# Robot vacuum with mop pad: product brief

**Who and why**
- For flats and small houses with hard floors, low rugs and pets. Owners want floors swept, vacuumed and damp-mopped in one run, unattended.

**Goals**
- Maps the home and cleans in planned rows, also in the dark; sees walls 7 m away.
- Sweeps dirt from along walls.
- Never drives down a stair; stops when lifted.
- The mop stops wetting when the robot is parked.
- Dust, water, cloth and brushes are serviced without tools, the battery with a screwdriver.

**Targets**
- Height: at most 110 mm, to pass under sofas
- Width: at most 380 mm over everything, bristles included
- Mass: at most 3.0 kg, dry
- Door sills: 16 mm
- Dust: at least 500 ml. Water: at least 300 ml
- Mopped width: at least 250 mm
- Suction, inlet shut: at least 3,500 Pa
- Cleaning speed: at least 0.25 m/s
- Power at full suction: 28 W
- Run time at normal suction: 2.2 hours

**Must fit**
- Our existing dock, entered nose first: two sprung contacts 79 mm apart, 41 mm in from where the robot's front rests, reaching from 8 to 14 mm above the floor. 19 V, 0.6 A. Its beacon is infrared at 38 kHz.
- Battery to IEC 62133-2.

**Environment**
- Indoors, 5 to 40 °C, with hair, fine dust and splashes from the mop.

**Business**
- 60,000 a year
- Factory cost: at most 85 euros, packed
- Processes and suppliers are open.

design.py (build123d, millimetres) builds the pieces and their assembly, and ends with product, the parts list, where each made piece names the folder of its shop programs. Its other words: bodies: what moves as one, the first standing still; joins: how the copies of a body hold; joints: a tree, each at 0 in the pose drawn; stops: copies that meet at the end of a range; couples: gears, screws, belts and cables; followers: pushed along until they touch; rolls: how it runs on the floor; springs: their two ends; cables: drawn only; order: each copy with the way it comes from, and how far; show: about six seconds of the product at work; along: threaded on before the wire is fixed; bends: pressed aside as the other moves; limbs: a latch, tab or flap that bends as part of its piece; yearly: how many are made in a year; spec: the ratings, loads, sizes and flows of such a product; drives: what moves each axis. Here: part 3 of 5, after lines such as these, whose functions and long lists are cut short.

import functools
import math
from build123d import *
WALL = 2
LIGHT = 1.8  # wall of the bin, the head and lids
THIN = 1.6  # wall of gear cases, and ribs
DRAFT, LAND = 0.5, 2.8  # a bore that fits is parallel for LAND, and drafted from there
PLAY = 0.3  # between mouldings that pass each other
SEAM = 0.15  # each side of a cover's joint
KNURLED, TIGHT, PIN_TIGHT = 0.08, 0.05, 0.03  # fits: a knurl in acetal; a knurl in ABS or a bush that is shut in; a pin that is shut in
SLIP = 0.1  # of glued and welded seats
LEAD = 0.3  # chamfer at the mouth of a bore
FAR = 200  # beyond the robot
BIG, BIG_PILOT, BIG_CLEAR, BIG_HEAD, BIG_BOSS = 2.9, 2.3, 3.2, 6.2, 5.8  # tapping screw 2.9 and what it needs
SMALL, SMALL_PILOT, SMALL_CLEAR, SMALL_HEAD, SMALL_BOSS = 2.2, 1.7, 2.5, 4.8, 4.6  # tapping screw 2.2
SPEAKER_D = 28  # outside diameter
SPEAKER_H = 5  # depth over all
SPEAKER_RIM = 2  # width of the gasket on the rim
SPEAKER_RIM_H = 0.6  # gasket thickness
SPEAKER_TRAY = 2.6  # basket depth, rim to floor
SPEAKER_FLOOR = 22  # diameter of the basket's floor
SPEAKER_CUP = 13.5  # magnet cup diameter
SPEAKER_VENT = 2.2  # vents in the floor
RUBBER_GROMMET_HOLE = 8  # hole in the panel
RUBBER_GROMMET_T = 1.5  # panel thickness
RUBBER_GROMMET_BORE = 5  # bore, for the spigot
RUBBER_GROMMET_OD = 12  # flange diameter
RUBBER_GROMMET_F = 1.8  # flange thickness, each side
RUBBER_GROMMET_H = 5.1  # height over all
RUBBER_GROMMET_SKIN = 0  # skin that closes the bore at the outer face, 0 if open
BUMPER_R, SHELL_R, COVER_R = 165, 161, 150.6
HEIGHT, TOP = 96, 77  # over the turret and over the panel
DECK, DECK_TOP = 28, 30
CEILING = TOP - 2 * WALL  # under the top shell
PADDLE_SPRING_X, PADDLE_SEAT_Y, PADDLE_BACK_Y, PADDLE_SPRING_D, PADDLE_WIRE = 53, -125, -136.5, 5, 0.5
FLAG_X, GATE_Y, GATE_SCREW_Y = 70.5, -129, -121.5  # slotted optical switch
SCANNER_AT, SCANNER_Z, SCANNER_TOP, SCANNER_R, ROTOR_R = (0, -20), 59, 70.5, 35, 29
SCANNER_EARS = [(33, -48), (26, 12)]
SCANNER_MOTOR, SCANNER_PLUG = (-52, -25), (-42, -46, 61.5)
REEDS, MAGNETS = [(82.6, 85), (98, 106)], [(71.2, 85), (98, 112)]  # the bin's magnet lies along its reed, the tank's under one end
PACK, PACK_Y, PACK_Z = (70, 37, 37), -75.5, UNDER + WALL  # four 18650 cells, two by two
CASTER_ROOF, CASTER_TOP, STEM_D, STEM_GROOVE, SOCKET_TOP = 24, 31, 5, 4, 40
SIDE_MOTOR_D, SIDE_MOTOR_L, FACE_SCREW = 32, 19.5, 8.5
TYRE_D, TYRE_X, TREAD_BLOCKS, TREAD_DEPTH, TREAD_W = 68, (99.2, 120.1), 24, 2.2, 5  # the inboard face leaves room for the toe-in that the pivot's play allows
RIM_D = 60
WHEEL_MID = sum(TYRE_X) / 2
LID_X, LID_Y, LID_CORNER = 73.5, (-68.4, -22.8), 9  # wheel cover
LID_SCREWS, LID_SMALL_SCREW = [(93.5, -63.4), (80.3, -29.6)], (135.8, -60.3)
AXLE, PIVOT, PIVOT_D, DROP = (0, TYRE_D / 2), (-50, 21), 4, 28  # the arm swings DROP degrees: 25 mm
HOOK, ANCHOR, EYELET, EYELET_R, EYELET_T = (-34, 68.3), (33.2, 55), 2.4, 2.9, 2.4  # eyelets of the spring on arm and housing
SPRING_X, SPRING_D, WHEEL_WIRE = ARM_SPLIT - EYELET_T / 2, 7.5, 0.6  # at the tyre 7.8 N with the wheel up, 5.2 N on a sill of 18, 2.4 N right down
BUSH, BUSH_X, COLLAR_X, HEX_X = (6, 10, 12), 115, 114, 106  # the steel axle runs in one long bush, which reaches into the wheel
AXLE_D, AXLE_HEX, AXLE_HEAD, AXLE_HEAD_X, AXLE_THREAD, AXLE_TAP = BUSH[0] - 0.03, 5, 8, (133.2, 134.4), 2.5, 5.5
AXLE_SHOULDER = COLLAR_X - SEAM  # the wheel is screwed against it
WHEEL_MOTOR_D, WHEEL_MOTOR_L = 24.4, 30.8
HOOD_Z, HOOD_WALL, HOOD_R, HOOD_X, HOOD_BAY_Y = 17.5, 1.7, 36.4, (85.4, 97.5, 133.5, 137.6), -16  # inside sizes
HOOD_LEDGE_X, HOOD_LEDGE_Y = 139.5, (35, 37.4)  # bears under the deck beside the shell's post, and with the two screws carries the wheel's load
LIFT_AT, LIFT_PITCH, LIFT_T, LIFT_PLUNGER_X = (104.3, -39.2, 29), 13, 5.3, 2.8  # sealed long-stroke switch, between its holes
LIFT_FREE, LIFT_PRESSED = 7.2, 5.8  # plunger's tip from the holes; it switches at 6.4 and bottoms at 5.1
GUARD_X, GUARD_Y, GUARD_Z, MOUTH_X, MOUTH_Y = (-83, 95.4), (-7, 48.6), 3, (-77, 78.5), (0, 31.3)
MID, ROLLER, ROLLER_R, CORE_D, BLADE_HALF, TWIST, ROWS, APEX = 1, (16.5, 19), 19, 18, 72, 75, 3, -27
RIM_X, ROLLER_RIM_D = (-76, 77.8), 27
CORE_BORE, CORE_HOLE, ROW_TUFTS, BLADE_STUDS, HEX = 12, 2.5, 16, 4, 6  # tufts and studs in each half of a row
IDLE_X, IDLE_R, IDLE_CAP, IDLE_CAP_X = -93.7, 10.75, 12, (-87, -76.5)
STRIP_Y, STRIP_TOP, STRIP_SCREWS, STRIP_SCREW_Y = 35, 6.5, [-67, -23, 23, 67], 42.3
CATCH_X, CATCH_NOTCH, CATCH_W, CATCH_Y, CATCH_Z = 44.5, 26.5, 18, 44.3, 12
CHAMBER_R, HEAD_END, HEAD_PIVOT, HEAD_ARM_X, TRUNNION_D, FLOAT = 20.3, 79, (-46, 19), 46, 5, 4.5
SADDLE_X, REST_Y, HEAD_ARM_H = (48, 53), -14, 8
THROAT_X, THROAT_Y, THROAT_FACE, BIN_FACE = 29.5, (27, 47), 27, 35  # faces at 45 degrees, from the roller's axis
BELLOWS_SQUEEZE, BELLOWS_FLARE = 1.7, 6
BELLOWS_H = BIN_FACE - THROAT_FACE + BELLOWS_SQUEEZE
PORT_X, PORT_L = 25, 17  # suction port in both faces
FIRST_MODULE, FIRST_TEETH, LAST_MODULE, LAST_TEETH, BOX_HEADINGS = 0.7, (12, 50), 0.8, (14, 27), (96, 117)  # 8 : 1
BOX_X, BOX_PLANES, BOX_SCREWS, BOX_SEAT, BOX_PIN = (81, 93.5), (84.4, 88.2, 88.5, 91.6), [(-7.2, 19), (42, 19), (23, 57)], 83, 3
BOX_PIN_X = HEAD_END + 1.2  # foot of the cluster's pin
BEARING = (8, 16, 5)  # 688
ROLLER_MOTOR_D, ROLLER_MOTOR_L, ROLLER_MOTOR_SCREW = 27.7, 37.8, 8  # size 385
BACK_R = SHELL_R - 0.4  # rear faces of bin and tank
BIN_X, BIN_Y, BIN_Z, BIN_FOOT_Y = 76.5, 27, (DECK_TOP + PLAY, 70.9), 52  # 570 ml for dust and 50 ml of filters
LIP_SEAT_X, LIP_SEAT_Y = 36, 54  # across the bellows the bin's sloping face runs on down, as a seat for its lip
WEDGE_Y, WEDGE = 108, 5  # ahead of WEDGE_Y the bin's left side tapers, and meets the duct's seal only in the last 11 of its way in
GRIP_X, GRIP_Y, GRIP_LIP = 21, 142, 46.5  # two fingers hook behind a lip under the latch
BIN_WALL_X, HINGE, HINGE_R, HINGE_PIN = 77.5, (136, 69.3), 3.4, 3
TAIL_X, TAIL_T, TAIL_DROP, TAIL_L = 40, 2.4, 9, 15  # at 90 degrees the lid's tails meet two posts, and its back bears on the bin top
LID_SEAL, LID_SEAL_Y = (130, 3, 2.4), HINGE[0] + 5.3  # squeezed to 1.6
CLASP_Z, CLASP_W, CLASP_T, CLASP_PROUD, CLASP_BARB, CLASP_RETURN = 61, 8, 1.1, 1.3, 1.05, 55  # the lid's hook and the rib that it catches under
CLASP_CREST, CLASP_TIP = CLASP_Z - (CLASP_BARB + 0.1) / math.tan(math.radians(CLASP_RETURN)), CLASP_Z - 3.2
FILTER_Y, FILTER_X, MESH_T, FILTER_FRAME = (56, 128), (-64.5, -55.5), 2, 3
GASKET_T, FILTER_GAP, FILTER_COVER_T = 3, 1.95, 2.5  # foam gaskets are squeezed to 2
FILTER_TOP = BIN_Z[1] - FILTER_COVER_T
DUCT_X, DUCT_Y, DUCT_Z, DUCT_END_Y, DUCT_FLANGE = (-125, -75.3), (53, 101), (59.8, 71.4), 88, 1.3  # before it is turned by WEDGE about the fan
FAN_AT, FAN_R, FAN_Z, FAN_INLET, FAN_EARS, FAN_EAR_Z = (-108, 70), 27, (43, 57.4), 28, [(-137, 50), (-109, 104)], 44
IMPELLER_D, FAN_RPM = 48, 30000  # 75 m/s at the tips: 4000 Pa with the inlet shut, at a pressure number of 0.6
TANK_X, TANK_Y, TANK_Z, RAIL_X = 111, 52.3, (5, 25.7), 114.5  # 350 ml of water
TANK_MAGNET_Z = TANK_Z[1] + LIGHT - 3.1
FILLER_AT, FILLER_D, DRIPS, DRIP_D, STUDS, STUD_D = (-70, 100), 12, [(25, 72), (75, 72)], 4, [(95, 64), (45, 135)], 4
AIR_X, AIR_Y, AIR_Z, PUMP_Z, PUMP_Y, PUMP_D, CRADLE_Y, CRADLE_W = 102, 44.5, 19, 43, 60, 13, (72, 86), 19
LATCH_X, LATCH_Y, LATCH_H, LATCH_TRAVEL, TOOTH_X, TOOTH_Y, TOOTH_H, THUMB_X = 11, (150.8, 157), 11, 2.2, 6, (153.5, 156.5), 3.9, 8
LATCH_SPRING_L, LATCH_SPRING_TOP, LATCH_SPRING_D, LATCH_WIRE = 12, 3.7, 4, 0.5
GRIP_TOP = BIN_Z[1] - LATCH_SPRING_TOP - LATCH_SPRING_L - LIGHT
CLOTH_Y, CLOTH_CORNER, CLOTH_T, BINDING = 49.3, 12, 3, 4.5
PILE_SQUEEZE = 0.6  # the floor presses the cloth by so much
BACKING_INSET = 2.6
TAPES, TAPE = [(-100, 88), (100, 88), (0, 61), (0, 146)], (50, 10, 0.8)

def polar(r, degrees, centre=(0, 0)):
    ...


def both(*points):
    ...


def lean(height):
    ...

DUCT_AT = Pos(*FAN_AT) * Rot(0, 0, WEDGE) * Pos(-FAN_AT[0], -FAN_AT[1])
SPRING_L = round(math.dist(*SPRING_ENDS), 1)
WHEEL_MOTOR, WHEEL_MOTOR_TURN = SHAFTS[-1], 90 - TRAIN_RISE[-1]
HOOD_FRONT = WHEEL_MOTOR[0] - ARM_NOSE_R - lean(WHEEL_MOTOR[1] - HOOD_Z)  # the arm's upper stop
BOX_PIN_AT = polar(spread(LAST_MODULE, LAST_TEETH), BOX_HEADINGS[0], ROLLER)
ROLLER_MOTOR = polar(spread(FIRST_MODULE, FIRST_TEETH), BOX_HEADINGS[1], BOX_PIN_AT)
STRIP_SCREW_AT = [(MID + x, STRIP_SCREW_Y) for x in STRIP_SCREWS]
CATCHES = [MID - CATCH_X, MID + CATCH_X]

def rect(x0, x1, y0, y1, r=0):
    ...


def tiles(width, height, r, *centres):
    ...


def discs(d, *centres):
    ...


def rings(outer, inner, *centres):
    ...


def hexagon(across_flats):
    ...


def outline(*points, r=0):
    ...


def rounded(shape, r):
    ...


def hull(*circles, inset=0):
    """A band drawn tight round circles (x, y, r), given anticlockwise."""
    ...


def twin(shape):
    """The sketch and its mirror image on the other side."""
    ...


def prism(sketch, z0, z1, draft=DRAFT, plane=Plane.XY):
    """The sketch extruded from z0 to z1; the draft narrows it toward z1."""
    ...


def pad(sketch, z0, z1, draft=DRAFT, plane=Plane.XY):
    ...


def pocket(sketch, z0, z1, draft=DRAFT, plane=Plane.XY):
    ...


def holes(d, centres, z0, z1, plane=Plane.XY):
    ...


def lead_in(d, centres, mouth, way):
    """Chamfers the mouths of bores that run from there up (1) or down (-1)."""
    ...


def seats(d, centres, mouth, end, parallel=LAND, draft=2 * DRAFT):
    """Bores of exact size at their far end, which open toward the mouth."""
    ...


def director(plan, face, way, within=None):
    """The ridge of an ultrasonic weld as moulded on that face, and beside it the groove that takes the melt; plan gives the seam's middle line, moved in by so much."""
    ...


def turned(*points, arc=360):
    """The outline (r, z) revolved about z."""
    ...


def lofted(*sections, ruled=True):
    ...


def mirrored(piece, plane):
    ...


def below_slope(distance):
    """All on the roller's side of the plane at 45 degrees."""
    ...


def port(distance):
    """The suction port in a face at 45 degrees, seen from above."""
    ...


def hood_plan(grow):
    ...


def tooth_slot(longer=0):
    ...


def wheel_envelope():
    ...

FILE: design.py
def make_wheel():
    """z = 0 is its middle; the socket faces +z."""
    half, web, floor, mouth = (TYRE_X[1] - TYRE_X[0]) / 2, WALL / 2, HEX_X - WHEEL_MID, AXLE_SHOULDER - WHEEL_MID
    spokes = Sketch() + [Rot(0, 0, 60 * k) * tiles(RIM_D, 1.4, 0) for k in range(3)]
    with BuildPart() as wheel:
        add(wheel_envelope())
        pocket(discs(RIM_D - 2 * WALL - 0.4) - discs(AXLE_HEX + 5), half, web, 1)
        pocket(discs(AXLE_HEX + 7), half, mouth, 0)
        pocket(discs(RIM_D - 2 * WALL - 0.4) - (spokes + discs(AXLE_HEX + 5)), -half, -web, 1)
        pocket(discs(6.6), -half, floor - WALL, 1)
        pocket(hexagon(AXLE_HEX + 0.06), floor, mouth, -DRAFT)
        pocket(hexagon(AXLE_HEX + 0.2 + 2 * LEAD), mouth, mouth - 0.4, 45)  # lead-in
        holes(AXLE_THREAD + PLAY, [(0, 0)], floor - WALL, floor)
    return wheel.part


def make_tyre():
    half, step = (TYRE_X[1] - TYRE_X[0]) / 2, 360 / TREAD_BLOCKS
    with BuildSketch() as row:
        with PolarLocations(TYRE_D / 2, TREAD_BLOCKS):
            Rectangle(3 * TREAD_DEPTH, TREAD_W)
        Circle(TYRE_D / 2, mode=Mode.INTERSECT)
        Circle(TYRE_D / 2 - TREAD_DEPTH)
    with BuildPart() as tyre:
        pad(row.sketch, 0, half)
        pad(Rot(0, 0, step / 2) * row.sketch, 0, -half)
        add(wheel_envelope(), mode=Mode.SUBTRACT)
    return tyre.part


def hood_shape(grow):
    r = HOOD_R + grow
    side = rect(-FAR / 2, AXLE[0], HOOD_Z, AXLE[1] + r) + (discs(2 * r, AXLE) & rect(-1, FAR, AXLE[1], FAR)) + rect(-1, r, HOOD_Z, AXLE[1])
    return prism(hood_plan(grow), HOOD_Z, TOP) & prism(side, LID_X, BUMPER_R, 0, Plane.YZ)


def spring_way():
    """The end of the spring's slot, which is cored from below, under the eyelet."""
    return prism(tiles(SPRING_D + 2.2, 16, 0, (SPRING_X, ANCHOR[0] - 6)), AXLE[1], ANCHOR[1] - EYELET_T / 2, 1)


@functools.cache
def make_wheel_housing_r():
    top, back, eyelet = AXLE[1] + HOOD_R + HOOD_WALL, HOOD_R + HOOD_WALL, (ANCHOR[1] - EYELET_T / 2, ANCHOR[1] + EYELET_T / 2)
    ears = hull((*LID_SCREWS[0], 4), (LID_SCREWS[0][0], HOOD_FRONT, 4)) + hull((*LID_SCREWS[1], 4), (HOOD_X[0], LID_SCREWS[1][1], 4))
    with BuildPart() as hood:
        add(hood_shape(HOOD_WALL))
        pad(ears, HOOD_Z, HOOD_Z + WALL, 0)
        pad(discs(SMALL_BOSS + 0.4, LID_SMALL_SCREW), HOOD_Z, DECK - 1)
        pad(rect(HOOD_X[2], HOOD_LEDGE_X, *HOOD_LEDGE_Y), HOOD_Z, DECK)
        pad(rect(SPRING_X - 6.5, SPRING_X + 6.5, ANCHOR[0] + 1, back - 0.3), AXLE[1], eyelet[1])  # post of the spring's eyelet
        add([hood_shape(0), spring_way()], mode=Mode.SUBTRACT)
        holes(BIG_CLEAR, LID_SCREWS, HOOD_Z, HOOD_Z + WALL)
        holes(SMALL_PILOT, [LID_SMALL_SCREW], HOOD_Z, DECK - 1)
        pocket(rect(SPRING_X - SPRING_D / 2 - 0.6, SPRING_X + SPRING_D / 2 + 0.6, HOOK[0] - 7, ANCHOR[0] + 0.5), top, eyelet[0])  # the spring lies in this slot
        pad(hull((SPRING_X, ANCHOR[0], EYELET_R), (SPRING_X, ANCHOR[0] + 1.2, EYELET_R)), *eyelet, 0)
        holes(EYELET, [(SPRING_X, ANCHOR[0])], *eyelet)
        pocket(rect(HOOD_X[0] - 4, HOOD_X[0] + 2, WHEEL_MOTOR[0] - 7, HOOD_BAY_Y - 6), top, WHEEL_MOTOR[1] - 13)  # ways for the leads of motor and switch
        pocket(rect(HOOD_X[0] - 4, HOOD_X[0] + 2, LIFT_AT[1] - 5, LIFT_AT[1] + 1), WHEEL_MOTOR[1], DECK_TOP)
    return hood.part


def make_wheel_housing_l():
    return mirrored(make_wheel_housing_r(), Plane.YZ)


# ================================================================ roller head
def head_drum(grow):
    """Chamber and throat: the room inside them (0), or their outside (the wall)."""
    (y, z), r, low = ROLLER, CHAMBER_R + grow, GUARD_Z + WALL
    x0, x1 = GUARD_X[0] + LIGHT - grow, HEAD_END + (0 if grow else 2)
    throat = rect(MID - THROAT_X + LIGHT - grow, MID + THROAT_X - LIGHT + grow, THROAT_Y[0] + LIGHT - grow, THROAT_Y[1] - LIGHT + grow)
    vault = prism(discs(2 * r, ROLLER) & rect(-FAR, FAR, z, FAR), x0, x1, 0, Plane.YZ) & prism(rect(x0, FAR, -FAR, FAR), z, TOP)
    skirt = prism(rect(GUARD_X[0] + LIGHT - (0 if grow else 3), FAR, y - r, y + r) + throat, z, low, DRAFT if grow else -DRAFT) & prism(rect(-FAR, x1, -FAR, FAR), 0, TOP, 0)
    return vault + skirt + (prism(throat, z, TOP) & below_slope(THROAT_FACE - LIGHT + grow))


def hook_windows(y1):
    return prism(tiles(10.6, 3, 0, *((x, GUARD_Z + 6.5) for x in CATCHES)), 40, -y1, 0, Plane.XZ)


def make_head():
    (y, z), r = ROLLER, CHAMBER_R + LIGHT
    arms = twin(rect(HEAD_ARM_X - 1.4, HEAD_ARM_X + 1.4, HEAD_PIVOT[0] - 4, y - r + 1))
    frames = tiles(CATCH_W + 4.6, 12, 0, *((x, CATCH_Y - 1) for x in CATCHES)) - tiles(CATCH_W + 1, 12, 0, *((x, CATCH_Y - 2.6) for x in CATCHES))
    with BuildPart() as head:
        add(head_drum(LIGHT))
        for way in (1, -1):
            pad(arms, z, z + way * HEAD_ARM_H / 2)
            pad(discs(TRUNNION_D, HEAD_PIVOT), way * HEAD_ARM_X, way * (SADDLE_X[0] + 4), 0, Plane.YZ)
        pad(discs(SMALL_BOSS + 1, *BOX_SCREWS[:2]) + rect(BOX_SCREWS[0][0], BOX_SCREWS[1][0], z - 1.5, z + 1.5), HEAD_END, HEAD_END - 8, 0, Plane.YZ)
        pad(frames, CATCH_Z, STRIP_TOP + LIGHT + 1, 0)  # bars for the guard's latches
        pad(rect(IDLE_X + PLAY, GUARD_X[0] + 1, y - IDLE_CAP / 2 - WALL, y + IDLE_CAP / 2 + WALL), z, z + IDLE_CAP / 2 + WALL)
        add(head_drum(0), mode=Mode.SUBTRACT)
        pocket(rect(IDLE_X + LIGHT, MOUTH_X[0], y - IDLE_CAP / 2 - 0.2, y + IDLE_CAP / 2 + 0.2), z, z + IDLE_CAP / 2 + 0.1)
        pocket(rect(-FAR, FAR, y + 10, FAR), 0, STRIP_TOP + LIGHT, 0)
        pocket(port(THROAT_FACE), TOP, z + 5)
        holes(SMALL_PILOT, BOX_SCREWS[:2], HEAD_END, HEAD_END - 7, Plane.YZ)
        add(hook_windows(0), mode=Mode.SUBTRACT)
    return head.part


def box_plan(inset=0):
    low = GUARD_Z + WALL + PLAY + 3.6
    return hull((-1.3, low, 3.6), (35, low, 3.6), (*BOX_SCREWS[1], 3.6), (*BOX_PIN_AT, FIRST_MODULE * FIRST_TEETH[1] / 2 + 3.4), (*BOX_SCREWS[2], 3.6),
                (*ROLLER_MOTOR, ROLLER_MOTOR_SCREW + 5), (*BOX_SCREWS[0], 3.6), inset=inset)


def roller_motor_screws():
    return [(ROLLER_MOTOR[0] + way * ROLLER_MOTOR_SCREW, ROLLER_MOTOR[1]) for way in (1, -1)]


def make_gear_plate():
    """End wall of the head, which carries the roller's motor and gears."""
    with BuildPart() as plate:
        pad(box_plan(), HEAD_END, BOX_X[0], 0)
        pad(box_plan(THIN + SEAM) - box_plan(THIN + SEAM + 1) - discs(SMALL_HEAD + 3.4, *BOX_SCREWS) - discs(9, *roller_motor_screws()) - discs(BEARING[1] + 6, ROLLER), BOX_X[0], BOX_X[0] + 1.2, 0)  # lapped joint
        pad(discs(BEARING[1] + 3.6, ROLLER), BOX_X[0], HEAD_END + BEARING[2])
        pad(discs(BEARING[1] + 3.6, ROLLER), HEAD_END, HEAD_END - 0.9, 0)
        ribs = discs(2, *(polar((BEARING[1] - 0.09) / 2 + 1, 45 * k, ROLLER) for k in range(8)))  # moulded 0.3 tight and drawn as the bearing crushes them
        pocket(discs(BEARING[1] + 0.4, ROLLER) - ribs, HEAD_END, HEAD_END + BEARING[2], -0.6)
        lead_in(BEARING[1] + 0.2, [ROLLER], HEAD_END + BEARING[2], -1)
        holes(BEARING[1] - 2.5, [ROLLER], HEAD_END, HEAD_END - 1)
        pad(discs(7, BOX_PIN_AT), BOX_X[0], BOX_PLANES[0] - SEAM)
        holes(BOX_PIN - PIN_TIGHT, [BOX_PIN_AT], BOX_PLANES[0], BOX_PIN_X)
        lead_in(BOX_PIN, [BOX_PIN_AT], BOX_PLANES[0] - SEAM, -1)
        pad(discs(SMALL_BOSS, BOX_SCREWS[2]), HEAD_END, HEAD_END - 3)
        pocket(discs(SMALL_PILOT, BOX_SCREWS[2]), BOX_X[0], HEAD_END - 3)
        holes(SMALL_CLEAR, BOX_SCREWS[:2], HEAD_END, BOX_X[0])
        holes(10.1, [ROLLER_MOTOR], HEAD_END, BOX_X[0])
        pad(discs(5.4, *roller_motor_screws()), BOX_X[0], BOX_X[0] + 0.4, 0)  # the screws enter the motor by 2.6 of the 3 that it allows
        holes(2.8, roller_motor_screws(), HEAD_END, BOX_X[0] + 0.4)
    return plate.part


def make_gear_cover():
    floor = BOX_X[1] - THIN
    with BuildPart() as cover:
        pad(box_plan(), *BOX_X)
        pocket(box_plan(THIN) - discs(SMALL_HEAD + 2.6, *BOX_SCREWS), BOX_X[0], floor)
        pad(discs(6, BOX_PIN_AT), floor, BOX_PLANES[3] + SEAM, 0)
        pad(discs(6, BOX_PIN_AT), BOX_X[1], BOX_PIN_X + 15.3, 5)
        holes(BOX_PIN + 0.04, [BOX_PIN_AT], BOX_PLANES[3], BOX_PIN_X + 14.1)
        lead_in(BOX_PIN, [BOX_PIN_AT], BOX_PLANES[3] + SEAM, 1)
        pocket(discs(SMALL_HEAD, *BOX_SCREWS), BOX_X[1], BOX_SEAT)
        holes(SMALL_CLEAR, BOX_SCREWS, BOX_X[0], BOX_SEAT)
    return cover.part


def make_bellows():
    """A soft flared skirt between the head's throat (z = 0) and the bin."""
    levels = [(0, 2.6, 0.2), (1, 2.6, 0.2), (1.6, 2.6, 1.6), (BELLOWS_H, BELLOWS_FLARE + 1, BELLOWS_FLARE)]

    def tube(column):
        return lofted(*(Pos(0, 0, level[0]) * tiles(2 * (PORT_X + level[column]), PORT_L + 2 * level[column], 2 + level[column]) for level in levels))

    with BuildPart() as bellows:
        add(tube(1))
        add(tube(2), mode=Mode.SUBTRACT)
    return bellows.part


def catch_notches():
    return tiles(CATCH_NOTCH, 10, 1.5, *((x, CATCH_Y + 5) for x in CATCHES))


def make_guard():
    (y, z), top, roof = ROLLER, GUARD_Z + WALL, STRIP_TOP + LIGHT
    spring = outline((CATCH_Y - 1.6, roof - 1), (CATCH_Y, roof - 1), (CATCH_Y + 0.2, 22.6), (CATCH_Y + 1.8, 22.6), (CATCH_Y + 2.05, GUARD_Z + 1), (CATCH_Y + 3.15, GUARD_Z + 1), (CATCH_Y + 3.25, CATCH_Z),
                     (CATCH_Y + 4, CATCH_Z), (CATCH_Y + 3.22, CATCH_Z + 3), (CATCH_Y + 3.1, 24), (CATCH_Y - 1.3, 24))
    wall = y - CHAMBER_R
    hook = outline((wall + 0.2, top), (wall + 2, top), (wall + 1.8, top + 5.5), (wall - 0.2, top + 5.5), (wall - 0.8, top + 4.5), (wall - 0.8, top + 4), (wall + 0.2, top + 3.2))
    end_wall = outline((top, GUARD_X[0]), (z - 0.1, GUARD_X[0] - 0.2), (z - 0.1, GUARD_X[0] + 1.45), (top, GUARD_X[0] + LIGHT - SEAM))
    length = GUARD_X[0] + 1 - IDLE_X
    boss = turned((0, 0), (IDLE_R - 3.5, 0.3), (IDLE_R - 1, 1.3), (IDLE_R, 3.8), (IDLE_R, length), (0, length), arc=180)
    with BuildPart() as guard:
        pad(rect(*GUARD_X, *GUARD_Y, 2), top, GUARD_Z, 35)  # bevelled, to ride over edges
        pad(rect(GUARD_X[0] + 1, HEAD_END - PLAY, STRIP_Y - 1.3, GUARD_Y[1]), top, roof)
        pad(end_wall, y - CHAMBER_R - LIGHT, y + CHAMBER_R + LIGHT, 0, Plane.ZX)
        add(Plane.YZ * Pos(y, z - 0.1, IDLE_X) * Rot(0, 0, 180) * boss)  # holds the roller's idle cap
        pocket(rect(IDLE_CAP_X[0] - PLAY, MOUTH_X[0], y - IDLE_CAP / 2 - 0.2, y + IDLE_CAP / 2 + 0.2), z, z - IDLE_CAP / 2 - 0.05)
        pocket(rect(IDLE_X + WALL, IDLE_CAP_X[0] - WALL, y - 5.5, y + 5.5, 1), z, z - 5.5)
        pocket(rect(*MOUTH_X, MOUTH_Y[0] - 1, STRIP_Y, 1.5), GUARD_Z, top, 25)
        pocket(rect(MOUTH_X[0], MOUTH_X[1] - 1.5, MOUTH_Y[1], FAR), GUARD_Z, STRIP_TOP)  # recess for lip and strip
        pad(discs(SMALL_BOSS, *STRIP_SCREW_AT), roof, CATCH_Z)
        pocket(discs(SMALL_PILOT, *STRIP_SCREW_AT), STRIP_TOP, CATCH_Z)
        pocket(catch_notches(), GUARD_Z, roof, 0)
        for x in CATCHES:
            add(prism(spring, x - CATCH_W, x + CATCH_W, 0, Plane.YZ) & prism(tiles(CATCH_W, 20, 0, (x, CATCH_Y)), GUARD_Z, DECK))  # latch
            pad(hook, x - 5, x + 5, 0, Plane.YZ)  # front hook, ramped so that the guard swings off it
    return guard.part


def make_guard_strip():
    with BuildPart() as strip:
        pad(rect(MOUTH_X[0] + SEAM, MOUTH_X[1] - 1.5 - SEAM, STRIP_Y, GUARD_Y[1] - 0.2) - catch_notches(), STRIP_TOP, GUARD_Z, 3)
        pocket(rect(-FAR, FAR, 0, STRIP_Y + 4.1), STRIP_TOP, STRIP_TOP - 0.85, 0)  # rebate that clamps the lip
        pocket(rect(-FAR, FAR, STRIP_Y + 2.7, STRIP_Y + 4.1), STRIP_TOP, STRIP_TOP - 2, 0)  # groove for its bead
        pocket(discs(SMALL_HEAD, *STRIP_SCREW_AT), GUARD_Z, GUARD_Z + WALL)
        holes(SMALL_CLEAR, STRIP_SCREW_AT, GUARD_Z, STRIP_TOP)
    return strip.part


LIP_X = (MOUTH_X[0] + 0.1, MOUTH_X[1] - 1.6)


def lip_section():
    return [(STRIP_Y + 4, STRIP_TOP), (STRIP_Y - 1.1, STRIP_TOP), (MOUTH_Y[1], 0.3), (MOUTH_Y[1] + 1, 0), (STRIP_Y - 0.4, STRIP_TOP - 1),
            (STRIP_Y + 2.8, STRIP_TOP - 1), (STRIP_Y + 2.8, STRIP_TOP - 1.9), (STRIP_Y + 4, STRIP_TOP - 1.9)]


def make_lip():
    with BuildPart() as lip:
        pad(outline(*lip_section()), *LIP_X, 0, Plane.YZ)
    return lip.part


# ---------------------------------------------------------------- roller; its axis is x, with its middle at the origin
def vee(section):
    """The section (y, z) twisted from the middle to both ends; half way it points to +y."""
    with BuildPart() as row:
        start = (Plane.YZ * Rot(0, 0, -TWIST / 2) * section).face()
        add(Solid.extrude_linear_with_rotation(start, (0, 0, 0), (BLADE_HALF, 0, 0), TWIST))
        mirror(about=Plane.YZ)
    return row.part


def along_vee(count):
    """So many places along each half of a row, with z pointing out of the core."""
    return [Pos(way * BLADE_HALF * (k + 0.5) / count, 0, 0) * Rot(TWIST * ((k + 0.5) / count - 0.5) - 90, 0, 0) for k in range(count) for way in (1, -1)]


def core_holes():
    """For the blades' studs and, half way between the blades, for the tufts."""
    return [Rot((k + shift) * 360 / ROWS, 0, 0) * place for shift, count in ((0, BLADE_STUDS), (0.5, ROW_TUFTS)) for k in range(ROWS) for place in along_vee(count)]


def row_foot(width):
    return rings(CORE_D + 2.6, CORE_D + 0.06) & rect(0, FAR, -width / 2, width / 2)


def make_blade():
    """Its barbed studs are buttoned through the core's wall."""
    r, inside, root = CORE_HOLE / 2, CORE_BORE / 2 - 0.3, CORE_D / 2 + 0.5
    stud = turned((0, inside - 1.8), (r - 0.5, inside - 1.8), (r + 0.45, inside - 0.4), (r + 0.45, inside), (r, inside), (r, root), (0, root))
    with BuildPart() as blade:
        add(vee(row_foot(4.6) + outline((root, -0.9), (ROLLER_R, -0.5), (ROLLER_R, 0.5), (root, 0.9))))
        add([place * stud for place in along_vee(BLADE_STUDS)])
    return blade.part

def make_bristle_row():
    """Each tuft is stapled into its hole in the core; a strip joins those of a row."""
    r, root = CORE_HOLE / 2, CORE_BORE / 2 + 0.2
    tuft = turned((0, root), (r + 0.045, root), (r + 0.045, CORE_D / 2 + 0.7), (2.15, ROLLER_R - 0.12), (0, ROLLER_R - 0.12))
    with BuildPart() as row:
        add(vee(row_foot(4)))
        add([place * tuft for place in along_vee(ROW_TUFTS)])
    return row.part


CORE_L = RIM_X[1] - RIM_X[0] - 2 * WALL


def make_roller_core():
    hole = prism(discs(CORE_HOLE), CORE_BORE / 2 - 1, CORE_D / 2 + 1, 0)
    with BuildPart() as core:
        pad(rings(CORE_D, CORE_BORE), -CORE_L / 2, CORE_L / 2, 0, Plane.YZ)
        add([place * hole for place in core_holes()], mode=Mode.SUBTRACT)
    return core.part


def roller_end(plug):
    """The rim that keeps hair off the bearing, outer face on z = 0, and the plug that is glued into the core."""
    with BuildPart() as end:
        pad(discs(ROLLER_RIM_D), WALL, 0, 10)
        pad(discs(CORE_BORE - 0.05), WALL, WALL + plug)
    return end.part


def make_drive_end():
    with BuildPart() as end:
        add(roller_end(7))
        pocket(hexagon(HEX + 0.3), 0, WALL + 7)
        pocket(hexagon(HEX + 1.5), 0, 0.8, 45)  # lead-in
    return end.part


def make_idle_end():
    with BuildPart() as end:
        add(roller_end(7.5))
        pocket(rings(CORE_BORE - 2.8, 6), WALL + 7.5, WALL, 1)
        holes(3 - PIN_TIGHT, [(0, 0)], 0, 8)
        lead_in(3, [(0, 0)], 0, 1)
    return end.part


def make_idle_cap():
    """Carries the bush."""
    length = IDLE_CAP_X[1] - IDLE_CAP_X[0]
    with BuildPart() as cap:
        pad(tiles(IDLE_CAP, IDLE_CAP, 3), 0, length)
        seats(6 - TIGHT, [(0, 0)], 0, 6)
        lead_in(6, [(0, 0)], 0, 1)
        pocket(discs(4), 6, 7.8)  # the floor takes the pin's thrust
    return cap.part


# ================================================================ bin, duct, tank
def segment(x, y, inset=0, r=0):
    """The plan of bin or tank: so wide, from y back to the robot's rim."""
    return rect(-x + inset, x - inset, y + inset, FAR, r) & discs(2 * (BACK_R - inset))


def bin_plan(inset, r):
    x, y = BIN_X - inset, BIN_Y + inset
    with BuildSketch() as plan:
        add(outline((-x, FAR), (-x, WEDGE_Y), ((WEDGE_Y - y) * math.tan(math.radians(WEDGE)) - x, y), (x, y), (x, FAR)))
        if r:
            fillet(plan.vertices().group_by(Axis.Y)[0], r)
        Circle(BACK_R - inset, mode=Mode.INTERSECT)
    return plan.sketch


def bin_shape(inset):
    reach = sum(polar(BIN_FACE + inset, 45, ROLLER))

    def nose(half, foot):
        return prism(outline((0, 0), (foot, 0), (foot, reach - foot), (0, reach)), MID - half, MID + half, 0, Plane.YZ)

    return prism(bin_plan(inset, 4 - inset), BIN_Z[1], BIN_Z[0] + inset) - nose(FAR, BIN_FOOT_Y + inset) - nose(LIP_SEAT_X + inset, LIP_SEAT_Y + inset)


def latch_pocket(top, floor):
    """Walls round the latch, and the post for its spring."""
    x, y, seat = LATCH_X + PLAY, LATCH_Y[0] - PLAY, top - LATCH_SPRING_TOP - LATCH_SPRING_L
    walls = rect(-x - WALL, x + WALL, y - WALL, BACK_R - 1.4) - rect(-x, x, y, FAR) + twin(rect(THUMB_X + PLAY, x + 1, LATCH_Y[1] + PLAY, BACK_R - 1.4))
    pad(walls, floor, top)
    if seat > floor + SLIP:
        pad(discs(4.4, (0, sum(LATCH_Y) / 2)), floor, seat)
    pad(discs(2.6, (0, sum(LATCH_Y) / 2)), seat, seat + 3, 3)


def thumb_notch(top):
    return prism(rect(-THUMB_X - PLAY, THUMB_X + PLAY, LATCH_Y[1], BACK_R + 5), top, top - LATCH_H - LATCH_TRAVEL)


def grip_plan(grow=0):
    return rect(-GRIP_X - grow, GRIP_X + grow, GRIP_Y - grow, FAR, 4 + grow)


def grip_room():
    """Open below and to the rear; the bin's wall comes down in front of it as a lip."""
    behind_lip = prism(discs(2 * (BACK_R - LIGHT - 0.2)), BIN_Z[0], GRIP_TOP) + prism(discs(2 * FAR), BIN_Z[0], GRIP_LIP, 0)
    return prism(grip_plan(), BIN_Z[0], GRIP_TOP) & behind_lip


def bin_outlet(grow=0):
    """In line with the duct's bore."""
    return DUCT_AT * rect(DUCT_X[1] + 1, DUCT_X[1] + 5, DUCT_Y[0] + THIN - grow, DUCT_Y[1] - THIN + grow)


def bin_notches():
    """Open to the top: the outlet to the fan, the lid's bearings and the way for the thumb."""
    bearings = tiles(8, HINGE_PIN + 2 * PLAY, 0, *both((BIN_X, HINGE[0] + SEAM)))
    return [prism(bin_outlet(), BIN_Z[1], DUCT_Z[0] + THIN), prism(bearings, BIN_Z[1], HINGE[1] - HINGE_PIN / 2 - 0.1), thumb_notch(BIN_Z[1])]


def make_bin():
    floor, top = BIN_Z[0] + LIGHT, BIN_Z[1]
    clean, dirty, (front, back) = FILTER_X[0] - FILTER_GAP, FILTER_X[1] + MESH_T, FILTER_Y
    window = rect(-FAR, 0, front + FILTER_FRAME, back - FILTER_FRAME)
    guides = (rect(-BIN_X, dirty + WALL, BIN_FOOT_Y + LIGHT - 0.1, back + WALL) & bin_plan(LIGHT / 2, 0)) - rect(-FAR, dirty, front, back) - window
    seat = rect(clean - WALL, clean, front - 1, back + 1)
    stop, (y, z) = HINGE[0] - TAIL_DROP, HINGE
    post = outline((stop - 27, floor - 1), (BACK_R, floor - 1), (BACK_R, z - TAIL_L - 3.8), (stop, z - TAIL_L - 3.8), (stop - 0.1, z - TAIL_DROP - 0.8), (stop - 7, z - TAIL_DROP - 0.8))
    posts = prism(post, -BIN_X, BIN_X, 0, Plane.YZ) & prism(tiles(TAIL_T + 0.2, FAR, 0, *both((TAIL_X, y))), floor, top) & bin_shape(LIGHT / 2)
    with BuildPart() as box:
        add(bin_shape(0))
        add(bin_shape(LIGHT), mode=Mode.SUBTRACT)
        pad(guides, floor, top)  # of the filters
        pad(seat - window, floor, FILTER_TOP)  # their gasket bears on these, and their cover lies on top
        pad(seat, floor, floor + FILTER_FRAME, 0)
        add(prism(grip_plan(LIGHT), floor, GRIP_TOP + LIGHT) & bin_shape(LIGHT / 2))
        add(grip_room(), mode=Mode.SUBTRACT)
        latch_pocket(top, GRIP_TOP + LIGHT)
        add(posts)
        cheeks = twin(Sketch() + [rect(x - 1, x + 1, LID_SEAL_Y + 3, BACK_R) for x in (TAIL_X - 6, TAIL_X + 6)])
        add(prism(cheeks, floor, top - LIGHT) & bin_shape(LIGHT / 2))  # carry the lid's push from the bin top down to the floor
        pad(rect(-CLASP_W / 2 - 1, CLASP_W / 2 + 1, BIN_Y - CLASP_PROUD, BIN_Y + 1), top, CLASP_Z)
        pad(tiles(8.6, 5.6, 0, MAGNETS[0]) - tiles(6 + SLIP, 3 + SLIP, 0, MAGNETS[0]), floor, floor + 2.8, 0)
        add(bin_notches(), mode=Mode.SUBTRACT)
        pocket(port(BIN_FACE), floor, top - 10)
    return box.part


def make_bin_top(welded=True):
    """Welded over the rear of the bin; it closes the lid's bearings and keeps the latch in."""
    top = BIN_Z[1]
    with BuildPart() as strip:
        pad(segment(BIN_X, HINGE[0] - 4) - rect(-BIN_X + 2.3, BIN_X - 2.3, 0, HINGE[0] + HINGE_R + 0.2), top, top + LIGHT, 0)
        pad(rings(2 * (BACK_R - LIGHT - SEAM), 2 * (BACK_R - LIGHT - SEAM - 1.2)) & twin(rect(LATCH_X + 5, 60, 0, FAR)), top, top - 1.5, 0)
        pocket(tooth_slot(), top, top + LIGHT, 0)
        if not welded:
            seam = twin(rect(LATCH_X + 3, FAR, HINGE[0] + HINGE_R, FAR))
            director(lambda inset: segment(BIN_X, BIN_Y, LIGHT / 2 + inset), top, -1, prism(seam, top + 1, top - 1, 0))
    return strip.part


def clasp_window():
    """The mould reaches through it to form the barb."""
    back = BIN_Y - CLASP_PROUD - 0.18
    return rect(-CLASP_W / 2 - 0.2, CLASP_W / 2 + 0.2, back, back + 1.6)


def make_bin_lid():
    (y, z), top, x = HINGE, BIN_Z[1], BIN_X - 2.6
    barrel = rings(2 * HINGE_R, 2 * (HINGE_R - LIGHT), HINGE) & rect(y, FAR, z, FAR)
    tail = outline((y - 65, top), (y - 6, z - TAIL_DROP), (y + TAIL_L, z - TAIL_DROP), (y + TAIL_L + 0.1, z), (y + HINGE_R - 0.5, z), (y + 1, top + 0.5), (y - 65, top + 0.5))
    back = BIN_Y - CLASP_PROUD - 0.1
    barb = back + 0.1 + CLASP_BARB
    clasp = outline((back - CLASP_T - 0.1, top), (back - CLASP_T, CLASP_TIP), (back - 0.1, CLASP_TIP), (barb, CLASP_CREST - 0.25), (barb, CLASP_CREST), (back, CLASP_Z), (back - 0.08, top))
    with BuildPart() as lid:
        pad((bin_plan(0, 4) & rect(-FAR, FAR, 0, y - 5.4)) + rect(-x, x, WEDGE_Y, y), top, top + LIGHT, 0)
        pad(barrel, -x, x, 0, Plane.YZ)
        pad(rect(-x, x, y + HINGE_R - LIGHT, LID_SEAL_Y + 2) & discs(2 * (BACK_R - LIGHT - 2 * PLAY)), z, z - THIN, 0)  # closes on the seal
        for way in (1, -1):
            pad(discs(2 * HINGE_R - 0.2, HINGE) + rect(y - HINGE_R + 0.1, y, z, top + 0.5), way * x, way * (x - WALL), 0, Plane.YZ)
            pad(discs(HINGE_PIN, HINGE), way * x, way * (BIN_X - 0.2), 0, Plane.YZ)
        pad((bin_plan(LIGHT + PLAY, 2.2) - bin_plan(LIGHT + PLAY + 1.2, 1)) & outline((-FAR, 0), (FAR, 0), (FAR, y - 8), (0, y - 8), (0, FILTER_Y[0] - 4), (-FAR, FILTER_Y[0] - 4)), top, top - 2, 0)
        add(prism(tail, -BIN_X, BIN_X, 0, Plane.YZ) & prism(tiles(TAIL_T, FAR, 0, *both((TAIL_X, y))), top + LIGHT, z - TAIL_DROP))
        pad(rect(-12, 12, BIN_Y - 5.5, BIN_Y + 2, 1.5), top, top + LIGHT, 0)  # finger tab
        pocket(clasp_window(), top, top + LIGHT, 0)
        add(prism(clasp, -CLASP_W, CLASP_W, 0, Plane.YZ) & prism(tiles(CLASP_W, FAR, 0), top, CLASP_TIP))  # opens with 14 N
    return lid.part


def make_filter_seal():
    """x, y are the robot's y, z about the filter's middle."""
    with BuildPart() as seal:
        filter_frame(GASKET_T, FILTER_FRAME)
    return seal.part


def make_filter_cover():
    """A rubber plate, pressed in over the filters and the clean room behind them; its tab lifts it out."""
    grow, dirty = lean(FILTER_TOP - BIN_Z[0] - LIGHT) + SEAM, FILTER_X[1] + MESH_T
    plate = bin_plan(LIGHT - SEAM, 0) & rect(-FAR, dirty + grow, FILTER_Y[0] - grow, FILTER_Y[1] + grow)
    with BuildPart() as cover:
        pad(plate + (bin_outlet(SLIP) & bin_plan(0, 0)) + tiles(16, 24, 3, (dirty, sum(FILTER_Y) / 2)), 0, FILTER_COVER_T, 0)
    return cover.part


def make_lid_seal():
    with BuildPart() as seal:
        pad(tiles(*LID_SEAL[:2], 0), 0, LID_SEAL[2], 0)
    return seal.part


FLAP = (2 * PORT_X + 6, PORT_L + 8, 0.5)


def make_flap():
    with BuildPart() as flap:
        pad(tiles(*FLAP[:2], 2), 0, FLAP[2], 0)
    return flap.part


def make_latch():
    """Pressed down by the thumb; z = 0 is the face under the lid. Bin and tank take the same."""
    middle = sum(LATCH_Y) / 2
    tooth = outline((TOOTH_Y[0], 0), (TOOTH_Y[1], 0), (TOOTH_Y[1] - 0.04, TOOTH_H), (TOOTH_Y[1] - 0.8, TOOTH_H), (TOOTH_Y[0] + 0.02, TOOTH_H - 1.8))
    with BuildPart() as latch:
        pad(rect(-LATCH_X, LATCH_X, *LATCH_Y, 0.8), -LATCH_H, 0)
        pad(rect(-THUMB_X, THUMB_X, LATCH_Y[1] - 2, BACK_R + 2.5, 1.5), -LATCH_H, -LATCH_H + 3)
        pad(tooth, -TOOTH_X, TOOTH_X, 0, Plane.YZ)
        pocket(discs(4.4, (0, middle)), -LATCH_H, -LATCH_SPRING_TOP)
        pocket(tiles(6, 3.2, 0.5, *both((6.6, middle))), -LATCH_H, -1.8)
    return latch.part


def duct_mouth(inset):
    return rect(DUCT_Y[0] + inset, DUCT_Y[1] - inset, DUCT_Z[0] + inset, DUCT_Z[1] - inset, 2.5 - inset)


def make_duct():
    """Leads from the bin's outlet over the fan's inlet; x, y, z are the robot's y, z, x."""
    drop = lean(DUCT_X[1] - DUCT_X[0]) + 0.05

    def shape(inset):
        end = rect(DUCT_Y[0] + drop + inset, DUCT_END_Y - inset, DUCT_Z[0] + drop + inset, DUCT_Z[1] - drop - inset, 2.5 - inset)
        return lofted(Pos(0, 0, DUCT_X[1]) * duct_mouth(inset), Pos(0, 0, DUCT_X[0] + inset) * end)

    with BuildPart() as duct:
        add(shape(0))
        pad(duct_mouth(-DUCT_FLANGE), DUCT_X[1], DUCT_X[1] - THIN)  # carries the whole width of the seal
        add(shape(THIN), mode=Mode.SUBTRACT)
        add(duct_hole(), mode=Mode.SUBTRACT)
        for y in (FAN_AT[1] - 9, FAN_AT[1] + 9):  # ribs bear on the shell, so that the fan's seal stays squeezed
            pad(rect(y - 1, y + 1, DUCT_Z[1] - 1.2, CEILING), DUCT_X[1], DUCT_X[0] + 1)
    return duct.part


def duct_hole():
    return prism(discs(FAN_INLET - 4 + PLAY, (FAN_AT[1], FAN_AT[0])), -DUCT_Z[0] + 30, -DUCT_Z[0] - 3, 0, Plane.XZ)


def make_duct_seal():
    with BuildPart() as seal:
        pad(duct_mouth(-DUCT_FLANGE) - duct_mouth(THIN), 0, GASKET_T, 0)
    return seal.part


def make_fan_seal():
    with BuildPart() as seal:
        pad(rings(FAN_INLET + 6, FAN_INLET - 4), 0, 4, 0)
    return seal.part


def tank_room():
    return prism(segment(TANK_X, TANK_Y, WALL, 2), TANK_Z[1], TANK_Z[0] + WALL)


def air_port():
    return prism(discs(6.5, (AIR_X, AIR_Z)), -TANK_Y + 30, -TANK_Y - WALL - 1, 0, Plane.XZ)


def make_tank():
    floor, top, studs = TANK_Z[0] + WALL, TANK_Z[1], both(*STUDS)
    with BuildPart() as tank:
        pad(segment(TANK_X, TANK_Y, 0, 4), top, TANK_Z[0])
        add(tank_room(), mode=Mode.SUBTRACT)
        latch_pocket(top, floor)
        pad(tiles(THIN, 40, 0, *both((40, 100))), floor, top)  # baffles, which also carry the lid
        pad(discs(STUD_D + 3.6, *studs), floor, floor + 4)
        holes(STUD_D + SLIP, studs, TANK_Z[0], floor + 2.2)
        holes(DRIP_D, both(*DRIPS), TANK_Z[0], floor)
        add([thumb_notch(top), air_port()], mode=Mode.SUBTRACT)
    return tank.part


def tank_seam(inset):
    """The middle of the tank's rim, which goes round the latch's pocket."""
    x, y = LATCH_X + PLAY + WALL / 2 + inset, LATCH_Y[0] - PLAY - WALL / 2 - inset
    return segment(TANK_X, TANK_Y, WALL / 2 + inset, 3 - inset) - rect(-x, x, y, FAR)


def make_tank_lid(welded=True):
    top, inset = TANK_Z[1], WALL + SEAM
    with BuildPart() as lid:
        pad(segment(RAIL_X, TANK_Y, 0, 4), top, top + LIGHT, 0)
        pad(segment(TANK_X, TANK_Y, inset, 2) - segment(TANK_X, TANK_Y, inset + 1.2, 1) - rect(-LATCH_X - 4, LATCH_X + 4, 100, FAR), top, top - 1.5, 0)
        pad(discs(FILLER_D + 12, FILLER_AT), top, top - LIGHT, 10)
        pocket(discs(FILLER_D + 8, FILLER_AT), top + LIGHT, top, 10)
        holes(FILLER_D, [FILLER_AT], top, top - LIGHT)
        pad(discs(9.4, MAGNETS[1]), top, top - 2.8, 0)  # the magnet's cup opens upward, and stays dry
        holes(6 + SLIP, [MAGNETS[1]], top + LIGHT, TANK_MAGNET_Z)
        pocket(tooth_slot(), top, top + LIGHT, 0)
        if not welded:
            director(tank_seam, top, -1)
    return lid.part


def make_filler_plug():
    r = FILLER_D / 2
    with BuildPart() as plug:
        add(turned((0, 0), (r - 1.6, 0), (r - 1.5, -4), (r - 0.4, -4), (r + 0.25, -2.6), (r + 0.25, 0), (r + 3, 0), (r + 3, 1.5), (0, 1.5)))
    return plug.part


def make_pump_cradle():
    """x, y are the robot's x, z about the pump's axis."""
    with BuildPart() as cradle:
        pad(rect(-CRADLE_W / 2, CRADLE_W / 2, DECK_TOP - PUMP_Z, CRADLE_W / 2, 2) - discs(PUMP_D - 0.3), 0, CRADLE_Y[1] - CRADLE_Y[0], 0)
    return cradle.part


# ================================================================ mop
def cloth_plan(inset):
    return rounded(discs(2 * (BUMPER_R - inset)) & rect(-FAR, FAR, CLOTH_Y + inset, FAR), CLOTH_CORNER - inset)


def make_mop_carrier(welded=True):
    top, edge = TANK_Z[0], BINDING + 0.5
    with BuildPart() as carrier:
        pad(cloth_plan(edge), CLOTH_T, top, 0)
        pad(cloth_plan(edge) - cloth_plan(edge + THIN) - rect(-TANK_X - 2, TANK_X + 2, 0, FAR), top, top + 2.5, 0)  # stiffens the wings
        pad(discs(STUD_D, *both(*STUDS)), top, top + 3.8, 0)
        pocket(tiles(TAPE[0] + 1, TAPE[1] + 1, 1, *TAPES), CLOTH_T, CLOTH_T + TAPE[2], 0)
        holes(DRIP_D + 4, both(*DRIPS), CLOTH_T, top)
        if not welded:
            for at in both(*STUDS):
                director(lambda inset: discs(STUD_D + 12 - 2 * inset, at), top, 1)
    return carrier.part


def make_cloth_pile():
    with BuildPart() as pile:
        pad(cloth_plan(BINDING), 0, CLOTH_T - 1 + PILE_SQUEEZE, 0)
    return pile.part


def make_cloth_backing():
    with BuildPart() as backing:
        pad(cloth_plan(BACKING_INSET), 0, 1, 0)
    return backing.part


def make_binding():
    """Its underside is a ramp of 30 degrees, which leads a sill from the guard on to the pile."""
    with BuildPart() as binding:
        add(lofted(Pos(0, 0, 0.3) * cloth_plan(BINDING - PLAY), Pos(0, 0, CLOTH_T - PLAY) * cloth_plan(0), Pos(0, 0, CLOTH_T + 0.5) * cloth_plan(0)))
        pocket(cloth_plan(BINDING), 0, CLOTH_T + 1, 0)
        pocket(cloth_plan(BACKING_INSET), CLOTH_T - 1, CLOTH_T, 0)
    return binding.part


def make_hook_tape():
    with BuildPart() as tape:
        pad(tiles(*TAPE[:2], 0), 0, TAPE[2], 0)
    return tape.part


# ================================================================ bought parts
def screw(d, length, head, height, tip):
    """A pan head screw with a cross recess."""
    with BuildPart() as part:
        add(turned((0, -length), (d / 2 - tip[0], -length), (d / 2, tip[1] - length), (d / 2, 0), (head / 2, 0), (head / 2, 0.55 * height), (0.33 * head, height), (0, height)))
        pocket(tiles(0.56 * head, 0.13 * head, 0) + tiles(0.13 * head, 0.56 * head, 0), height, 0.4 * height, 0)
    return part.part


def make_tapping_screw(d, length):
    return screw(d, length, 1.9 * d, 0.83 * d, (0.4 * d, 0.8 * d))


def make_motor_screw(d, length):
    return screw(d, length, 2 * d, 0.82 * d, (0.12 * d, 0.12 * d))


def make_dowel(d, length):
    with BuildPart() as pin:
        add(turned((0, 0), (0.4 * d, 0), (d / 2, 0.1 * d), (d / 2, length - 0.1 * d), (0.4 * d, length), (0, length)))
    return pin.part


def make_sleeve(bore, outer, length):
    """A bush, washer, bearing ring or the room of a coil spring."""
    with BuildPart() as sleeve:
        pad(rings(outer, bore), 0, length, 0)
    return sleeve.part


def make_wheel_spring():
    return make_sleeve(SPRING_D - 2 * WHEEL_WIRE, SPRING_D, SPRING_L)


def make_paddle_spring():
    return make_sleeve(PADDLE_SPRING_D - 2 * PADDLE_WIRE, PADDLE_SPRING_D, PADDLE_SEAT_Y - PADDLE_BACK_Y)


def make_latch_spring():
    return make_sleeve(LATCH_SPRING_D - 2 * LATCH_WIRE, LATCH_SPRING_D, LATCH_SPRING_L)


def make_clip():
    with BuildPart() as clip:
        pad(rings(9, STEM_GROOVE) - outline((0, 1.67), (-6, 3.2), (-6, -3.2), (0, -1.67)), 0, 0.7, 0)
    return clip.part


def can_motor(d, length, boss, shaft, screws, thread, tabs, proud=1.5):
    """A brushed motor: its front on z = 0, its can at -z."""
    with BuildPart() as motor:
        pad(discs(d), 0, 3 - length, 0)
        fillet(motor.edges().group_by(Axis.Z)[-1], 0.9)
        pad(discs(d - 1), 3 - length, -length, 0)
        pad(discs(boss), 0, proud, 0)
        holes(shaft + 0.04, [(0, 0)], proud, -6)
        holes(thread, both((screws, 0)), 0, -3)
        if tabs:
            pad(discs(boss), -length, -length - tabs / 2, 0)
            pad(tiles(0.4, 2.6, 0, *both((0.33 * d, 0))), -length, -length - tabs, 0)
    return motor.part


def make_wheel_motor():
    with BuildPart() as motor:
        add(can_motor(WHEEL_MOTOR_D, WHEEL_MOTOR_L, 6.5, 2, FACE_SCREW, 2, 0))
        pad(discs(WHEEL_MOTOR_D - 1.6), -WHEEL_MOTOR_L, -WHEEL_MOTOR_L - 1.2, 0)  # Hall board
        pad(discs(13), -WHEEL_MOTOR_L - 1.2, -WHEEL_MOTOR_L - 3.8, 0)  # magnet disc under its cap
    return motor.part


def make_side_motor():
    return can_motor(SIDE_MOTOR_D, SIDE_MOTOR_L, 6.5, 2, FACE_SCREW, 2, 2.5)


def make_roller_motor():
    return can_motor(ROLLER_MOTOR_D, ROLLER_MOTOR_L, 10, 2.3, ROLLER_MOTOR_SCREW, 2.5, 5, proud=2)


def make_motor_shaft(d, reach):
    with BuildPart() as shaft:
        pad(discs(d), -5.9, reach, 0)
        chamfer(shaft.edges().group_by(Axis.Z)[-1], 0.2)
    return shaft.part


def make_lift_switch():
    """Sealed, with moulded-in leads; the plunger points to -y."""
    with BuildPart() as case:
        pad(rect(-6.65, 6.65, -5, 1.5, 0.4) + hull((-LIFT_PITCH / 2, 0, 2.75), (LIFT_PITCH / 2, 0, 2.75)), -LIFT_T / 2, LIFT_T / 2, 0)
        holes(3.3, both((LIFT_PITCH / 2, 0)), -LIFT_T / 2, LIFT_T / 2)
        holes(1.8, [(LIFT_PLUNGER_X, 0)], 5, 1.8, Plane.XZ)
    return case.part


def make_lift_plunger():
    with BuildPart() as plunger:
        pad(discs(1.7, (LIFT_PLUNGER_X, 0)), LIFT_FREE, 3.9, 0, Plane.XZ)
    return plunger.part


def make_light_gate():
    with BuildPart() as gate:
        pad(tiles(12, 6, 0), 0, 9, 0)
        pocket(tiles(3.4, 8, 0), 9, 2.5, 0)
        pad(hull((0, 2, 3), (0, GATE_SCREW_Y - GATE_Y, 3)), 0, 1.5, 0)
        holes(SMALL_CLEAR, [(0, GATE_SCREW_Y - GATE_Y)], 0, 1.5)
    return gate.part


def make_scanner_base():
    ears = both(*SCANNER_EARS)
    with BuildPart() as base:
        pad(hull((*SCANNER_AT, SCANNER_R), (*SCANNER_MOTOR, 13)), SCANNER_Z, SCANNER_TOP - 4, 0)  # tray and belt cover
        pad(discs(2 * SCANNER_R - 6, SCANNER_AT), SCANNER_TOP - 4, SCANNER_TOP, 0)
        pad(discs(10, SCANNER_MOTOR), SCANNER_TOP - 4, SCANNER_TOP - 2, 0)
        pad(discs(24, SCANNER_MOTOR), SCANNER_Z, SCANNER_Z - 12, 0)  # spin motor
        pad(Sketch() + [hull((x, y, 4), (0.6 * x, SCANNER_AT[1] + 0.6 * (y - SCANNER_AT[1]), 6)) for x, y in ears], SCANNER_Z, SCANNER_Z + WALL, 0)
        pad(rect(SCANNER_PLUG[0] - 5, SCANNER_PLUG[0] + 5, SCANNER_PLUG[1], SCANNER_MOTOR[1]), SCANNER_Z, SCANNER_PLUG[2] + 2.5, 0)
        holes(BIG_CLEAR, ears, SCANNER_Z, SCANNER_Z + WALL)
        holes(BIG_HEAD + 1, ears, SCANNER_Z + WALL, SCANNER_TOP)
        holes(30.1, [SCANNER_AT], SCANNER_TOP, SCANNER_Z + 3)
    return base.part


def make_scanner_head():
    eye_z = TOP + 6
    with BuildPart() as head:
        pad(discs(2 * ROTOR_R), SCANNER_TOP + 0.5, HEIGHT - 4, 1)
        fillet(head.edges().group_by(Axis.Z)[-1], 2)
        pad(discs(30), SCANNER_TOP + 0.5, SCANNER_Z + 3.05, 0)
        holes(6, [(-13, eye_z)], ROTOR_R, ROTOR_R - 9, Plane.XZ)  # laser
        holes(9, [(12, eye_z)], ROTOR_R, ROTOR_R - 9, Plane.XZ)  # lens
    return head.part


def make_fan_housing():
    low, top = FAN_Z
    ears = [(x - FAN_AT[0], y - FAN_AT[1]) for x, y in FAN_EARS]
    with BuildPart() as fan:
        pad(discs(2 * FAN_R) + rect(7, FAN_R - 0.05, 0, 48), low, top, 0)  # volute and outlet
        pad(Sketch() + [hull((x, y, 6.2), (0.6 * x, 0.6 * y, 6.5)) for x, y in ears], FAN_EAR_Z, FAN_EAR_Z + RUBBER_GROMMET_T, 0)
        pad(discs(34), low, DECK_TOP + 4, 0)  # motor and driver
        pad(discs(FAN_INLET - 4), top, DUCT_Z[0] + 2, 0)
        pad(Rot(0, 0, -50) * rect(FAN_R - 1, FAN_R + 3, -5, 5), top - 8, top - 3, 0)  # socket
        pocket(discs(2 * FAN_R - 3) + rect(8.5, FAN_R - 1.55, 0, 50), low + 1.5, top - 1.5, 0)
        holes(FAN_INLET - 6.5, [(0, 0)], top - 2, TOP)
        holes(3.04, [(0, 0)], low + 2, DECK_TOP + 6)
        holes(RUBBER_GROMMET_HOLE, ears, FAN_EAR_Z, FAN_EAR_Z + RUBBER_GROMMET_T)
    return fan.part


def make_impeller():
    low, top = FAN_Z[0] + 2.2, FAN_Z[1] - 2.2
    with BuildSketch() as blades:
        with PolarLocations(17, 9):
            Rectangle(16, 0.9, rotation=-45)
    with BuildPart() as wheel:
        pad(discs(IMPELLER_D), low, low + 1, 0)
        pad(blades.sketch, low + 1, top - 1, 0)
        pad(rings(IMPELLER_D, FAN_INLET - 6), top - 1, top, 0)
        pad(discs(9), low + 1, low + 4, 30)
        pad(discs(3), low, DECK_TOP + 6.05, 0)
    return wheel.part


def make_rubber_grommet_grommet():
    with BuildPart() as grommet:
        with Locations((0, 0, RUBBER_GROMMET_F / 2), (0, 0, -RUBBER_GROMMET_T - RUBBER_GROMMET_F / 2)):
            Cylinder(RUBBER_GROMMET_OD / 2, RUBBER_GROMMET_F)
        fillet(grommet.edges(), 0.4 * RUBBER_GROMMET_F)
        with Locations((0, 0, -RUBBER_GROMMET_T / 2)):
            Cylinder(RUBBER_GROMMET_HOLE / 2, RUBBER_GROMMET_T)  # the groove that the panel sits in
        with Locations((0, 0, RUBBER_GROMMET_F - RUBBER_GROMMET_SKIN)):
            Cylinder(RUBBER_GROMMET_BORE / 2, RUBBER_GROMMET_H - RUBBER_GROMMET_SKIN, align=(Align.CENTER, Align.CENTER, Align.MAX), mode=Mode.SUBTRACT)
        rims = grommet.edges().filter_by(GeomType.CIRCLE).filter_by(lambda e: abs(e.radius - RUBBER_GROMMET_BORE / 2) < 0.01).sort_by(Axis.Z)
        fillet(rims[:1] if RUBBER_GROMMET_SKIN else rims, 0.2 * RUBBER_GROMMET_F)
    return grommet.part


def make_pack():
    with BuildPart() as pack:
        pad(tiles(*PACK[1:], 9, (0, PACK[2] / 2)), -PACK[0] / 2, PACK[0] / 2, 0, Plane.YZ)
    return pack.part


def make_pack_pad():
    with BuildPart() as foam:
        pad(tiles(50, 16, 2), 0, 4, 0)
    return foam.part


def make_speaker_basket():
    a, b, g = SPEAKER_D / 2 - SPEAKER_RIM - 0.8, SPEAKER_FLOOR / 2, -SPEAKER_RIM_H
    with BuildPart() as basket:
        with BuildSketch(Plane.XZ):  # 0.5 mm sheet, pressed to a tray with a flat rim
            with BuildLine():
                Polyline((0, -SPEAKER_TRAY), (b, -SPEAKER_TRAY), (a, g), (SPEAKER_D / 2, g), (SPEAKER_D / 2, g - 0.5), (a + 0.5, g - 0.5), (b + 0.4, -SPEAKER_TRAY - 0.5), (0, -SPEAKER_TRAY - 0.5), close=True)
            make_face()
        revolve(axis=Axis.Z)
        with PolarLocations((SPEAKER_CUP + SPEAKER_FLOOR) / 4, 6):
            Cylinder(SPEAKER_VENT / 2, 100, mode=Mode.SUBTRACT)
        with Locations((0, 0, -SPEAKER_H)):
            Cylinder(SPEAKER_CUP / 2, SPEAKER_H - SPEAKER_TRAY, align=(Align.CENTER, Align.CENTER, Align.MIN))  # the magnet in its cup
        fillet(basket.edges().group_by(Axis.Z)[0], 0.5)
    return basket.part


def make_speaker_cone():
    a, g, c = SPEAKER_D / 2 - SPEAKER_RIM, -SPEAKER_RIM_H, SPEAKER_CUP * 0.36
    roll, low = 0.07 * SPEAKER_D, -SPEAKER_TRAY + 0.6
    with BuildPart() as cone:
        with BuildSketch(Plane.XZ):  # rim, roll, cone and dome: one curve drawn twice, 0.25 mm apart
            with BuildLine():
                for up in (0, 0.25):
                    Line((a - 0.02, g + up), (a - 0.8, g + up))
                    ThreePointArc((a - 0.8, g + up), (a - 0.8 - roll / 2, g + up + 0.1 * roll), (a - 0.8 - roll, g + up))
                    Line((a - 0.8 - roll, g + up), (c, low + up))
                    ThreePointArc((c, low + up), (c / 2, low + up + 0.19 * c), (0, low + up + 0.25 * c))
                Line((a - 0.02, g), (a - 0.02, g + 0.25))
                Line((0, low + 0.25 * c), (0, low + 0.25 * c + 0.25))
            make_face()
        revolve(axis=Axis.Z)
    return cone.part


def make_speaker_gasket():
    with BuildPart() as gasket:
        Cylinder(SPEAKER_D / 2, SPEAKER_RIM_H, align=(Align.CENTER, Align.CENTER, Align.MAX))
        Cylinder(SPEAKER_D / 2 - SPEAKER_RIM, SPEAKER_RIM_H, align=(Align.CENTER, Align.CENTER, Align.MAX), mode=Mode.SUBTRACT)
    return gasket.part


def make_speaker_terminals():
    wide = (SPEAKER_FLOOR - SPEAKER_CUP) / 2 - 0.6
    with BuildPart() as terminals:
        with Locations((0, -(SPEAKER_FLOOR + SPEAKER_CUP) / 4, -SPEAKER_TRAY - 0.5)):
            Box(SPEAKER_CUP * 0.38, wide, 0.6, align=(Align.CENTER, Align.CENTER, Align.MAX))
        with Locations((-SPEAKER_CUP * 0.1, -(SPEAKER_FLOOR + SPEAKER_CUP) / 4, -SPEAKER_TRAY - 1.1), (SPEAKER_CUP * 0.1, -(SPEAKER_FLOOR + SPEAKER_CUP) / 4, -SPEAKER_TRAY - 1.1)):
            Cylinder(min(wide, SPEAKER_CUP * 0.2) * 0.4, 0.2, align=(Align.CENTER, Align.CENTER, Align.MAX))  # solder
    return terminals.part


def make_pump():
    """Its nozzle points to +z."""
    with BuildPart() as pump:
        add(turned((0, -34), (PUMP_D / 2 - 0.5, -34), (PUMP_D / 2, -33.5), (PUMP_D / 2, -11), (PUMP_D / 2 + 0.7, -11), (PUMP_D / 2 + 0.7, 0), (1.6, 0), (1.6, 5), (0.9, 5), (0.9, -4), (0, -4)))
        pad(tiles(0.4, 2, 0, *both((4, 0))), -34, -36.5, 0)
    return pump.part


def bent_tube(outer, bore, *corners, r):
    with BuildPart() as tube:
        with BuildLine() as path:
            FilletPolyline(*corners, radius=r)
        with BuildSketch(Plane(corners[0], z_dir=Vector(corners[1]) - Vector(corners[0]))):
            add(rings(outer, bore))
        sweep(path=path.wire())
    return tube.part
